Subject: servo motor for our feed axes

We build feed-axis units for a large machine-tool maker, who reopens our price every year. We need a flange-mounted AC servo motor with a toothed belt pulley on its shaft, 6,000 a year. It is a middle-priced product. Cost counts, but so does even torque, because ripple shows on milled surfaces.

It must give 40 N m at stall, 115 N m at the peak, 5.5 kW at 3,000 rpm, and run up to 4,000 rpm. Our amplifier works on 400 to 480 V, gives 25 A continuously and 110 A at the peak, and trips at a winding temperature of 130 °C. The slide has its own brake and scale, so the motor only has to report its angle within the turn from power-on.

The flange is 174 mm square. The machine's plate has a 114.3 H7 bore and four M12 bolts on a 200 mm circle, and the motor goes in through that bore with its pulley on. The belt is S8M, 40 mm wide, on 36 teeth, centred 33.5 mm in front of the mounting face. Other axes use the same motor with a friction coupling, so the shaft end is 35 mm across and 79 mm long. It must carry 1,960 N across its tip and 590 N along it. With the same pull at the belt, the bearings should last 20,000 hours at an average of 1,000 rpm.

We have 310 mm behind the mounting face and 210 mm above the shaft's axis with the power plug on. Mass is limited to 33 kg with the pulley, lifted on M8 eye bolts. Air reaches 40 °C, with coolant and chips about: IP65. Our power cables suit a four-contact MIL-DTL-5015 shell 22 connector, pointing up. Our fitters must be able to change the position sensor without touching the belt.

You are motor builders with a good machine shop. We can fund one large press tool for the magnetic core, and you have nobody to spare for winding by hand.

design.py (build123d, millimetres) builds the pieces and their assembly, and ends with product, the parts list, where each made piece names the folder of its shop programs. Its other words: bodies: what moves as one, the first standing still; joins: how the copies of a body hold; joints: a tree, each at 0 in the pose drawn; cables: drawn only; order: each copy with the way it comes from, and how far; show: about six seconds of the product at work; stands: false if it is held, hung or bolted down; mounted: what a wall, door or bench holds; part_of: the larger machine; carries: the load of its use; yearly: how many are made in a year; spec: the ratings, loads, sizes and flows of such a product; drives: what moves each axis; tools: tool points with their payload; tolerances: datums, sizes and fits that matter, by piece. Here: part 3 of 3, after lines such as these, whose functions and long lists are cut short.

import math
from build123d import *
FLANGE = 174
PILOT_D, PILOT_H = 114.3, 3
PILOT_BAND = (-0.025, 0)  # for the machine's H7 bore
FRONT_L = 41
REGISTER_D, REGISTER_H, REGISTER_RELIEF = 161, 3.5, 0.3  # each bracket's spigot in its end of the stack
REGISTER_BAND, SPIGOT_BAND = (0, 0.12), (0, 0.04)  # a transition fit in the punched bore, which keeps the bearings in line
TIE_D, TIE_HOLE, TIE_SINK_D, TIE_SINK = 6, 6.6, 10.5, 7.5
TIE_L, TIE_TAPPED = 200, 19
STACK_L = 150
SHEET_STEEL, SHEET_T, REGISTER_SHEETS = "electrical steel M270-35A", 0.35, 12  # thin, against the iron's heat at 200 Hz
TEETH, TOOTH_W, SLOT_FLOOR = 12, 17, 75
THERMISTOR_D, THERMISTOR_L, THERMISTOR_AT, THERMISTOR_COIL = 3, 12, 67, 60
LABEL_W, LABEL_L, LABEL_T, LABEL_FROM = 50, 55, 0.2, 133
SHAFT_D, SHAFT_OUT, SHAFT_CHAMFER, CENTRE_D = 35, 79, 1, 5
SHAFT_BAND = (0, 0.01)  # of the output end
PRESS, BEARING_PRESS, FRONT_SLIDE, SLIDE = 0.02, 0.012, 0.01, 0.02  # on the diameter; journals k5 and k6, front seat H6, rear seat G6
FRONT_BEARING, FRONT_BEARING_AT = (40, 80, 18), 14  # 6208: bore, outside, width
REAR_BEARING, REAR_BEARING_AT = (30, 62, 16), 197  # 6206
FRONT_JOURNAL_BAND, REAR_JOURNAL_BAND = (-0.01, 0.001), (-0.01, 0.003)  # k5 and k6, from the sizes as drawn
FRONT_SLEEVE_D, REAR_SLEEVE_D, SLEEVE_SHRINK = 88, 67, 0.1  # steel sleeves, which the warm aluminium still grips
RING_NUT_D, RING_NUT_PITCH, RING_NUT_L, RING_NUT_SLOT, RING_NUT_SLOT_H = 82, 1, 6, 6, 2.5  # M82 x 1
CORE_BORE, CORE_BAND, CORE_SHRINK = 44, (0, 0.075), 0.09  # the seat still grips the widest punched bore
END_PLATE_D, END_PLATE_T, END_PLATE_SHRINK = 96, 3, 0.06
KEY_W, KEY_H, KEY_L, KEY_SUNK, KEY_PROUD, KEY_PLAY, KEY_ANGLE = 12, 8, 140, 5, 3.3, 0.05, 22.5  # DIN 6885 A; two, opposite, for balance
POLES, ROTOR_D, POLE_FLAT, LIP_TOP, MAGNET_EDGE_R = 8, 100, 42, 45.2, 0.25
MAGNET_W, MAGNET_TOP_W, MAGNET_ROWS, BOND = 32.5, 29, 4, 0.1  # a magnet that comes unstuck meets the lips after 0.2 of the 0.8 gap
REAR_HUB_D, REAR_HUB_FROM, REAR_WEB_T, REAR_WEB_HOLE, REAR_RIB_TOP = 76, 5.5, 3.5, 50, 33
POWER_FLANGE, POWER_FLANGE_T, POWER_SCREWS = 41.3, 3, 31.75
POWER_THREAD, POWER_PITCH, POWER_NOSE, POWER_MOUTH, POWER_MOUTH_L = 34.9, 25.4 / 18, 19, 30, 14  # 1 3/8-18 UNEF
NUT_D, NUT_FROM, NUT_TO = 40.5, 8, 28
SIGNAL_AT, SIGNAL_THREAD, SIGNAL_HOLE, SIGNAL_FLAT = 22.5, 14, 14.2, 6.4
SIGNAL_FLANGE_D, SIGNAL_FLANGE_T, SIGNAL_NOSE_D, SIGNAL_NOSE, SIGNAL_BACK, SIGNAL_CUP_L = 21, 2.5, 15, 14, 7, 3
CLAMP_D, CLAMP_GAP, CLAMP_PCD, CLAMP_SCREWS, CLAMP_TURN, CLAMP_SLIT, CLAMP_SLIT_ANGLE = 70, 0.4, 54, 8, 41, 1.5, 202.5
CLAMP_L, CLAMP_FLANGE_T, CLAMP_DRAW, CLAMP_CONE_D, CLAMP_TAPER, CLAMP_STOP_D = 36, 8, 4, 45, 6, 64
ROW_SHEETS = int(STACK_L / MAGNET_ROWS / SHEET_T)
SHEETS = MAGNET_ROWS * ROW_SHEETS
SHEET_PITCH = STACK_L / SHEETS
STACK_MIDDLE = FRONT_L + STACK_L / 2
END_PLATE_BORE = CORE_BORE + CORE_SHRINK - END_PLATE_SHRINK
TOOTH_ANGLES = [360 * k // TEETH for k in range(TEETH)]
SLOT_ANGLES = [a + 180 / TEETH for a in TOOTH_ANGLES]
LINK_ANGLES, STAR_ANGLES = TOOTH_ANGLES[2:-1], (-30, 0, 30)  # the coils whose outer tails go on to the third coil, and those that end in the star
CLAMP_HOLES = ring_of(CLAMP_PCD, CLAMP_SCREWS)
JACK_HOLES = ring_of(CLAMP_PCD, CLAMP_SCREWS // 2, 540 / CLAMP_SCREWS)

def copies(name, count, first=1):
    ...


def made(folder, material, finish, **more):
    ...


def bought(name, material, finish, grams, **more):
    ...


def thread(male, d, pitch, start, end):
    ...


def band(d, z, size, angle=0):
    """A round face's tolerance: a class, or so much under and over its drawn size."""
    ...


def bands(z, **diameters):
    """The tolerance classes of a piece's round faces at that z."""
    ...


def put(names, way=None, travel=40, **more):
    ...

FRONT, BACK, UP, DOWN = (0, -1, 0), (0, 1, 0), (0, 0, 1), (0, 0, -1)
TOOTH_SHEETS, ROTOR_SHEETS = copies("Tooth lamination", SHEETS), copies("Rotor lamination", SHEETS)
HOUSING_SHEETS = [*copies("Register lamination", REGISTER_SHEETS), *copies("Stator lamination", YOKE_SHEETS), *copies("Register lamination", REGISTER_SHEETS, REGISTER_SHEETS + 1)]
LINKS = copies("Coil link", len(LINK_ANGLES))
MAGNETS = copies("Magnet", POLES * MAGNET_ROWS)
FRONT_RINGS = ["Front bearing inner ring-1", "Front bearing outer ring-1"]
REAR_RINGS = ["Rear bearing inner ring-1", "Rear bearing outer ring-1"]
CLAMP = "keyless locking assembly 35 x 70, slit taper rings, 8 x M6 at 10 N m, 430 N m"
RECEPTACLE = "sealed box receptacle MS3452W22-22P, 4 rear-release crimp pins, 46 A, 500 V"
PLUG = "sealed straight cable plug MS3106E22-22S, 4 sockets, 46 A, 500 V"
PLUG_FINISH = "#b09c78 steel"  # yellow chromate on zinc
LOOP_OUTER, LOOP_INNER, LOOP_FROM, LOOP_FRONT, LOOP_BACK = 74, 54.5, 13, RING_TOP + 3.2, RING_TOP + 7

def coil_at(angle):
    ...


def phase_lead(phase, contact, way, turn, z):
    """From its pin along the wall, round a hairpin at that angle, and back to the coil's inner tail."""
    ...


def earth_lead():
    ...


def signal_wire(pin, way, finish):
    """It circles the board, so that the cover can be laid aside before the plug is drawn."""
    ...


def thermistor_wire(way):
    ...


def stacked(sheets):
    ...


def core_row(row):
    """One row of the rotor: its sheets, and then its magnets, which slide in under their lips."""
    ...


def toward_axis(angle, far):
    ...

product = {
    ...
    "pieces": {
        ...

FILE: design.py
        "Ring nut": made("ring_nut", "steel C45", "steel", threads=[thread(True, RING_NUT_D, RING_NUT_PITCH, (0, 0, 0), (0, 0, RING_NUT_L))]),
        "Rear sleeve": made("rear_sleeve", "steel C45", "steel"),
        # Only the outside of the welded stack is painted
        "Stator lamination": made("stator_lamination", SHEET_STEEL, "black paint"),
        "Register lamination": made("register_lamination", SHEET_STEEL, "black paint"),
        "Tooth lamination": made("tooth_lamination", SHEET_STEEL, "steel"),
        "Slot liner": made("slot_liner", "PET", "white plastic"),
        "Phase separator": made("phase_separator", "PET", "white plastic"),
        "End insulator": made("end_insulator", "PPS-GF40", "#b9a27a plastic"),
        "Connection ring": made("connection_ring", "PPS-GF40", "#b9a27a plastic"),  # the resin in its trough isn't drawn
        "Coil": made("coil", "copper", "copper"),  # enamelled for 180 C; the enamel isn't drawn
        "Coil link": made("coil_link", "copper", "copper"),
        "Star bar": made("star_bar", "copper", "copper"),
        "Rating label": made("rating_label", "PET", "#f2d500 plastic"),
        "Shaft": made("shaft", "steel C45", "steel"),
        "Rotor lamination": made("rotor_lamination", SHEET_STEEL, "steel"),
        "Rotor end plate": made("rotor_end_plate", "stainless steel 304", "stainless steel"),
        "Pulley": made("pulley", "steel C45", "steel", set=True),
        "Pulley flange": made("pulley_flange", "steel DC01", "blackened steel"),
        "Encoder base": made("encoder_base", "aluminium A380", "aluminium"),
        "Encoder spindle": made("encoder_spindle", "stainless steel 303", "stainless steel"),
        "Bearing spacer": made("bearing_spacer", "stainless steel 303", "stainless steel"),
        "Encoder board": made("encoder_board", "FR4", "green"),
        "Cover": made("cover", "PBT-GF30", "#d8202c plastic"),
        "Cover gasket": made("cover_gasket", "foam", "black rubber"),
        "Power gasket": made("power_gasket", "rubber NBR", "black rubber"),
        "Magnet": bought("sintered neodymium magnet N48SH, D-shaped 32.5 x 7.9 x 37.3, nickel-plated", "neodymium", "nickel", 53),
        "Thermistor": bought("NTC winding thermistor 10 k, double-sleeved bead 3 x 12, reinforced insulation 4 kV, 200 C", "epoxy", "blue plastic", 0.2),
        "Spring pin": bought("slotted spring pin ISO 8752 5 x 20, heavy duty, 17.54 kN", "spring steel", "oiled spring steel", 1.82),  # 5.4 to 5.6 across when free
        "Balance screw": {"bought": "ISO4026 M6x8"},
        "Coupling slider": bought("Oldham coupling disc 19 x 10, PEEK, for 5 mm tangs, 150 C", "PEEK", "#b9a27a plastic", 2.6),
        "Tie bolt": bought("long socket cap screw M6 x 200, class 12.9", "steel", "blackened steel", 47, threads=[thread(True, TIE_D, 1, (0, 0, 24 - TIE_L), (0, 0, -TIE_L))]),
        "Rotor key": bought("parallel key DIN6885 A 12 x 8 x 140, steel C45", "steel C45", "bright steel", 103),
        "Front bearing inner ring": bought("sealed ball bearing 6208 C3, 40 x 80 x 18", "bearing steel", "bright steel", 185),
        "Front bearing outer ring": bought("sealed ball bearing 6208 C3, 40 x 80 x 18", "bearing steel", "bright steel", 185),
        "Rear bearing inner ring": bought("sealed ball bearing 6206 C3, 30 x 62 x 16", "bearing steel", "bright steel", 100),
        "Rear bearing outer ring": bought("sealed ball bearing 6206 C3, 30 x 62 x 16", "bearing steel", "bright steel", 100),
        "Encoder bearing inner ring": bought("shielded ball bearing 6800 ZZ, 10 x 19 x 5", "bearing steel", "bright steel", 2.4),
        "Encoder bearing outer ring": bought("shielded ball bearing 6800 ZZ, 10 x 19 x 5", "bearing steel", "bright steel", 3),
        "Wave washer": bought("wave spring washer for bearing 6206, 61.6 x 52.3 x 0.7, 4.8 free, 120 N at 2.8", "spring steel", "bright steel", 4.6, flexible=True),
        "Shaft circlip": bought("shaft circlip DIN 471 40 x 1.75, groove 37.5 x 1.85", "spring steel", "blackened spring steel", 6, flexible=True),
        "Spindle circlip": bought("shaft circlip DIN 471 10 x 1, groove 9.6 x 1.1", "spring steel", "blackened spring steel", 0.4, flexible=True),
        "Shaft seal": bought("rotary shaft seal 35 x 90 x 8, type AS, FKM", "rubber", "black rubber", 60),  # no stock size: its maker moulds it for this motor
        "Clamp inner ring": bought(CLAMP, "steel", "#6b6460 steel", 210, threads=[thread(False, 6, 1, (*xy, 0), (*xy, CLAMP_FLANGE_T)) for xy in JACK_HOLES]),
        "Clamp outer ring": bought(CLAMP, "steel", "steel", 420, threads=[thread(False, 6, 1, (*xy, CLAMP_FLANGE_T + CLAMP_DRAW), (*xy, CLAMP_L)) for xy in CLAMP_HOLES]),
        "Clamp screw": {"bought": "ISO4762 M6x25", "finish": "blackened steel"},
        "Encoder O-ring": {"bought": "ORING 58x2"},
        "Code disc": bought("reflective absolute code disc for iC-PZ205, 48 x 12 x 1.1, chrome on glass, 640 lines", "glass", "chrome", 4.7),
        "Read head": bought("reflective absolute encoder chip iC-PZ205, LED and interpolator inside, optoQFN32 5 x 5 x 0.9, 5 V, 125 C", "epoxy", "black plastic", 0.06),
        "Signal header": bought("board header Harwin Datamate L-Tek, 4 ways, keyed, 125 C", "PPS", "black plastic", 0.4),
        "Signal plug": bought("crimp plug Harwin Datamate L-Tek, 4 ways, keyed, 125 C", "PPS", "black plastic", 0.4),
        "Thermistor header": bought("board header Harwin Datamate L-Tek, 2 ways, keyed, 125 C", "PPS", "black plastic", 0.3),
        "Thermistor plug": bought("crimp plug Harwin Datamate L-Tek, 2 ways, keyed, 125 C", "PPS", "black plastic", 0.2),
        "Board screw": {"bought": "ISO7045 M3x8"},
        "Encoder screw": {"bought": "ISO4762 M4x10"},
        "Cover screw": {"bought": "ISO4762 M4x10", "finish": "blackened steel"},
        "Grommet": bought("silicone rubber grommet for a 10 mm hole, 10 x 7, 1.5 mm panel, 200 C", "silicone", "black rubber", 0.55, flexible=True),
        "Signal receptacle": bought("sealed signal receptacle, 10 pins, jam nut M14x1, 3 A", "zinc", "nickel", 16, threads=[thread(True, SIGNAL_THREAD, 1, (0, 0, 0), (0, 0, -SIGNAL_BACK))]),
        "Panel O-ring": {"bought": "ORING 15x1.5"},
        "Jam nut": bought("thin panel nut M14x1, hexagon 17, 2.5 thick, brass", "brass", "nickel", 2.3, threads=[thread(False, SIGNAL_THREAD, 1, (0, 0, 0), (0, 0, 2.5))]),
        "Earth terminal": bought("crimp ring terminal M4, bare, 4-6 mm2", "copper, tinned", "tin", 1.5),
        "Earth washer": bought("spring lock washer M4, DIN 127 B, 4.1 x 7.6 x 0.9", "zinc steel", "zinc steel", 0.19),
        "Earth screw": {"bought": "ISO4762 M4x8"},
        "Power receptacle": bought(RECEPTACLE, "aluminium", "#5a5244 paint", 26, threads=[thread(True, POWER_THREAD, POWER_PITCH, (0, 0, POWER_FLANGE_T), (0, 0, POWER_FLANGE_T + POWER_NOSE))]),
        "Power insert": bought(RECEPTACLE, "phenolic", "black plastic", 12),
        "Power contact": bought(RECEPTACLE, "brass", "brass", 3),
        "Receptacle screw": {"bought": "ISO7045 M3x10", "finish": "blackened steel"},
        "Power plug": bought(PLUG, "aluminium", PLUG_FINISH, 95),
        "Coupling nut": bought(PLUG, "aluminium", PLUG_FINISH, 18, threads=[thread(False, POWER_THREAD, POWER_PITCH, (0, 0, NUT_FROM), (0, 0, POWER_FLANGE_T + POWER_NOSE))]),
        "Back nut": bought(PLUG, "aluminium", PLUG_FINISH, 18),
    },
    "bodies": {
        "housing": ["Front bracket-1"],
        "rotor": ["Shaft-1", *copies("Rotor key", 2), *ROTOR_SHEETS, *MAGNETS, *copies("Rotor end plate", 2), *copies("Balance screw", 4), FRONT_RINGS[0], REAR_RINGS[0], "Shaft circlip-1",
                  "Pulley-1", *copies("Pulley flange", 2), "Clamp inner ring-1", "Clamp outer ring-1", *copies("Clamp screw", CLAMP_SCREWS),
                  "Coupling slider-1", "Encoder spindle-1", *copies("Encoder bearing inner ring", 2), "Spindle circlip-1", "Code disc-1"],
    },
    # Both faces of the stack take liquid sealant. Tie bolts go to 7 N m, the ring nut to 60, receptacle and cover screws to 0.6; all but the earth and clamp screws carry thread locker.
    # The stack is set within 0.25 mm by its number of sheets; the wave washer and the slider's float take that up.
    "joins": [
        *[[a, b, "glue"] for sheets in (TOOTH_SHEETS, ROTOR_SHEETS) for a, b in zip(sheets, sheets[1:])],  # bonding varnish on the strip, cured under the press
        # The outer sheets are bonded too, against leaks. Laser seams down the steps beside the flats join them all, and both spring pins earth them on the brackets.
        *[[a, b, "weld"] for a, b in zip(HOUSING_SHEETS, HOUSING_SHEETS[1:])],
        *[[pin, other, "press"] for pin, bracket, sheet in (("Spring pin-1", "Front bracket-1", HOUSING_SHEETS[2]), ("Spring pin-2", "Rear bracket-1", HOUSING_SHEETS[-3])) for other in (bracket, sheet)],
        [TOOTH_SHEETS[SHEETS // 2], HOUSING_SHEETS[SHEETS // 2], "press"],
        *[[f"Slot liner-{k + 1}", other, "glue"] for k in range(TEETH) for other in (TOOTH_SHEETS[SHEETS // 2], f"Phase separator-{k + 1}")],
        *[[f"Coil-{k + 1}", f"Slot liner-{j + 1}", "glue"] for k in range(TEETH) for j in (k, (k - 1) % TEETH)],

        ["End insulator-1", TOOTH_SHEETS[0], "glue"], ["End insulator-2", TOOTH_SHEETS[-1], "glue"],
        *[[name, coil_at(a + on), "weld"] for name, a in zip(LINKS, LINK_ANGLES) for on in (0, 90)],
        *[["Star bar-1", coil_at(a), "weld"] for a in STAR_ANGLES],
        ["Thermistor-1", coil_at(THERMISTOR_COIL), "glue"], *[["Connection ring-1", name, "glue"] for name in (*LINKS, "Star bar-1")],
        ["Rating label-1", HOUSING_SHEETS[round((LABEL_FROM + LABEL_L / 2 - FRONT_L) / SHEET_PITCH)], "glue"],
        *[[name, ROTOR_SHEETS[k // POLES * ROW_SHEETS + ROW_SHEETS // 2], "glue"] for k, name in enumerate(MAGNETS)],
        *[[name, "Shaft-1", "press"] for name in (ROTOR_SHEETS[SHEETS // 2], *copies("Rotor end plate", 2))],  # shrunk on, so that the core runs true and the keys have no backlash
        ["Rotor end plate-1", ROTOR_SHEETS[0], "glue"], ["Rotor end plate-2", ROTOR_SHEETS[-1], "glue"],
        *[[name, "Front bracket-1", "press"] for name in ("Front sleeve-1", "Shaft seal-1")],
        ["Front sleeve-1", "Front bracket-1", "stake"], ["Rear sleeve-1", "Rear bracket-1", "press"],
        *[[name, "Shaft-1", "press"] for name in (FRONT_RINGS[0], REAR_RINGS[0])],
        # The slit rings slide in freely; their eight screws then wedge them onto the shaft and into the pulley with 200 kN
        ["Clamp inner ring-1", "Shaft-1", "press"], ["Clamp outer ring-1", "Pulley-1", "press"],
        *[["Pulley-1", name, "stake"] for name in copies("Pulley flange", 2)],
        # The disc only springs on the tangs, and slides along them by as much as the spindle runs off the shaft's axis
        *[["Coupling slider-1", name, "press"] for name in ("Shaft-1", "Encoder spindle-1")],
        # The encoder's bearings are bonded under a light axial load, which takes up their play.
        *[[name, "Encoder spindle-1", "glue"] for name in (*copies("Encoder bearing inner ring", 2), "Code disc-1")],
        *[[name, "Encoder base-1", "glue"] for name in copies("Encoder bearing outer ring", 2)],
        *[[name, "Encoder board-1", "solder"] for name in ("Read head-1", "Signal header-1", "Thermistor header-1")],
        *[[f"{name} plug-1", f"{name} header-1", "press"] for name in ("Signal", "Thermistor")],  # pushed in by hand, and held by a friction lock
    ],
    "joints": [{"name": "shaft", "type": "hinge", "on": "housing", "moves": "rotor", "at": [0, 0, FLANGE / 2], "axis": list(FRONT)}],
    # 56 turns a phase link 0.2 Wb cold, and give 1.6 N m an ampere hot: 40 N m at 25 A, 115 at 75 A. 310 V at 3,000 rpm; 400 V at 4,000, with 7 A to weaken the field.
    # At 5.5 kW and 3,000 rpm about 340 W are lost, under 35 of them in the magnets.
    "drives": [{"joint": "shaft", "by": ["Coil-1", "Magnet-1"], "rated": 40, "peak": 115, "speed": 24000, "brake": False}],
    "tools": [{"on": "Shaft-1", "at": [0, -SHAFT_OUT, FLANGE / 2], "payload_kg": 200}],  # it lifts nothing: this is the rated belt pull of 1,960 N at the shaft's tip
    "carries": [{"on": ["Pulley-1"], "newtons": 1960}, {"on": ["Shaft-1"], "newtons": 590, "way": list(BACK)}],
    # Rail 1: three phases from the machine's amplifier, 400 to 480 V, 25 A, 110 A peak, fused and cut there by the emergency stop.
    #   Power plug > receptacle contacts > leads U, V, W > four coils in series each, by the coil links > star bar.
    #   The fourth contact > earth lead > earth screw > rear bracket > spring pin > welded stack > spring pin and tie bolts > front bracket.
    # Rail 2: 5 V, 0.1 A from the amplifier. Signal receptacle > 5 V, 0 V and the data pair > J1 of the encoder board, which makes 3.3 V of it.
    #   The read head on that board gives the absolute angle from power-on; its offset to the magnets is measured and stored at the test run.
    #   The thermistor's two wires reach J2, and the amplifier trips at 130 C. There is no brake and no fan.
    "cables": [
        phase_lead(0, 3, -1, 22, LOOP_BACK), phase_lead(1, 0, -1, 62, LOOP_FRONT), phase_lead(2, 1, 1, 120, LOOP_FRONT), earth_lead(),
        *[signal_wire(3 + way, way, f"{colour} plastic") for way, colour in enumerate(("red", "black", "white", "green"))],
        thermistor_wire(0), thermistor_wire(1),
    ],
    "order": [
        {"group": "yoke", "steps": stacked(HOUSING_SHEETS)},
        {"group": "stator", "steps": [
            *stacked(TOOTH_SHEETS), put("End insulator-1", FRONT, 10), put("End insulator-2", BACK, 10),
            *[put(f"Slot liner-{k + 1}", toward_axis(a, -1), 30) for k, a in enumerate(SLOT_ANGLES)],
            *[put(f"Coil-{k + 1}", toward_axis(a, -1), 30) for k, a in enumerate(TOOTH_ANGLES)],
            *[put(f"Phase separator-{k + 1}", toward_axis(a, -1), 30) for k, a in enumerate(SLOT_ANGLES)],
            put("@yoke", FRONT, STACK_L + 20),  # hot
            put([*LINKS, "Star bar-1"], BACK, 15), put("Thermistor-1", BACK, 15), put("Connection ring-1", BACK, 15),
        ]},
        {"group": "core", "steps": [step for row in range(MAGNET_ROWS) for step in core_row(row)]},
        {"group": "front", "steps": [
            # The sleeve is shrunk in; its seat and thread are cut once it is cold, and then its lip is staked, with the collar on an anvil.
            put("Front bracket-1"), put("Front sleeve-1", BACK, 45), put("Spring pin-1", BACK, 15), put(FRONT_RINGS, FRONT), put("Ring nut-1", FRONT, 25),
        ]},
        {"group": "rotor", "steps": [
            # Core and end plates go on at 120 C, which their bonds bear, over a shaft chilled in liquid nitrogen.
            put("Shaft-1"), put("Rotor end plate-1", BACK, 190), put("Rotor key-1", toward_axis(KEY_ANGLE, -1), 15), put("Rotor key-2", toward_axis(KEY_ANGLE, 1), 15),
            put("@core", BACK, 185), put("Rotor end plate-2", BACK),
            put(copies("Balance screw", 2), FRONT, 15), put(copies("Balance screw", 2, 3), BACK, 15),
            # Both bearings are pressed on by their inner rings, with the shaft standing on the bench.
            put(REAR_RINGS, BACK), put("@front", FRONT, 135), put("Shaft circlip-1", FRONT, 100),
        ]},
        {"group": "encoder", "steps": [
            put("Encoder base-1"), put(["Encoder bearing inner ring-1", "Encoder bearing outer ring-1"], BACK), put("Bearing spacer-1", BACK),
            put(["Encoder bearing inner ring-2", "Encoder bearing outer ring-2"], BACK),
            put("Encoder spindle-1", BACK), put("Spindle circlip-1", FRONT, 15), put("Code disc-1", BACK, 15),
            {"group": "board", "steps": [put("Encoder board-1"), put("Read head-1", FRONT, 10), put(["Signal header-1", "Thermistor header-1"], BACK, 10)]},
            put("@board", BACK, 15), put(copies("Board screw", 3), BACK, 15), put("Encoder O-ring-1", FRONT, 20),
        ]},
        {"group": "signal", "steps": [put("Signal receptacle-1"), put("Panel O-ring-1", DOWN, 15)]},
        {"group": "cover", "steps": [put("Cover-1"), put("@signal", UP, 20), put("Jam nut-1", DOWN, 15)]},
        {"group": "pulley", "steps": [
            put("Pulley-1"), put("Pulley flange-1", FRONT, 10), put("Pulley flange-2", BACK, 10),
            put(["Clamp outer ring-1", "Clamp inner ring-1"], FRONT, 45),
        ]},
        # The sleeve is shrunk in, and its seat is bored once it is cold.
        put("Rear bracket-1"), put("Rear sleeve-1", FRONT, 35), put("Spring pin-2", FRONT, 15),
        put("Earth terminal-1", FRONT), put("Earth washer-1", FRONT), put("Earth screw-1", FRONT, 45), put("Grommet-1", BACK, 15), put("Wave washer-1", FRONT),
        # The leads are led out, connected and laced while the stator's bore is still open.
        put("@stator", FRONT),
        put("Power gasket-1", UP, 10), put(["Power receptacle-1", "Power insert-1", *copies("Power contact", 4)], UP, 25), put(copies("Receptacle screw", 4), UP, 35),
        # A guide through the encoder's recess holds the shaft's stub, so that the magnets keep off the teeth; the rear bearing slides into its sleeve.
        put("@rotor", FRONT, 220), put(copies("Tie bolt", 4), FRONT, TIE_L + 15), put("Shaft seal-1", FRONT, 95),
        put("Coupling slider-1", BACK), put("@encoder", BACK), put(copies("Encoder screw", 4), BACK, 35),
        put(["Signal plug-1", "Thermistor plug-1"], BACK, 10),
        put("Cover gasket-1", BACK), put("@cover", BACK), put(copies("Cover screw", 4), BACK, 25),
        put("Rating label-1", UP, 10), put("@pulley", FRONT, 75), put(copies("Clamp screw", CLAMP_SCREWS), FRONT, 30),
        put(["Power plug-1", "Coupling nut-1", "Back nut-1"], UP, 25),
    ],
    "tolerances": {
        "Front bracket": {"features": [band(FRONT_SLEEVE_D, FRONT_BEARING_AT + FRONT_BEARING[2] / 2, "JS6"), band(PILOT_D, -PILOT_H / 2, PILOT_BAND),
                                       band(REGISTER_D, FRONT_L + REGISTER_H / 2, SPIGOT_BAND)]},
        "Front sleeve": bands(FRONT_BEARING_AT + FRONT_BEARING[2] / 2, js6=FRONT_SLEEVE_D + SLEEVE_SHRINK, JS6=FRONT_BEARING[1] + FRONT_SLIDE),
        "Rear bracket": {"features": [band(REAR_SLEEVE_D, REAR_HUB_FROM + REAR_BEARING[2] / 2, "JS6"), band(REGISTER_D, -REGISTER_H / 2, SPIGOT_BAND)]},
        "Rear sleeve": bands(REAR_BEARING[2] / 2, js6=REAR_SLEEVE_D + SLEEVE_SHRINK, JS6=REAR_BEARING[1] + SLIDE),
        "Register lamination": {"features": [band(REGISTER_D, SHEET_T / 2, REGISTER_BAND)]},
        "Shaft": {"features": [band(SHAFT_D, -SHAFT_OUT / 2, SHAFT_BAND), band(CORE_BORE + CORE_SHRINK, STACK_MIDDLE, "h5", 90),
                               band(FRONT_BEARING[0] + BEARING_PRESS, FRONT_BEARING_AT + FRONT_BEARING[2] / 2, FRONT_JOURNAL_BAND),
                               band(REAR_BEARING[0] + BEARING_PRESS, REAR_BEARING_AT + REAR_BEARING[2] / 2, REAR_JOURNAL_BAND)]},
        "Rotor lamination": {"features": [band(CORE_BORE, SHEET_T / 2, CORE_BAND, 90)]},
        "Rotor end plate": bands(END_PLATE_T / 2, H7=END_PLATE_BORE),
    },
    "show": [{"move": {"shaft": 90}, "seconds": 0.8}, {"move": {"shaft": 180}, "seconds": 0.8}, {"move": {"shaft": 900}, "seconds": 2.2, "steady": True}, {"move": {"shaft": 0}, "seconds": 2.4}],
    "spec": {
        "grams": 29700,  # 28 kg for the motor; pulley, clamp and plug are estimated at 1.7 kg
        "size": [174, 355, None], "volts": 400, "watts": 5500, "ip": 65,
        "mates": [["Front bracket-1", "PCD 200"]],
        "loads": [{"joint": "shaft", "newton_metres": 115}],
    },
}
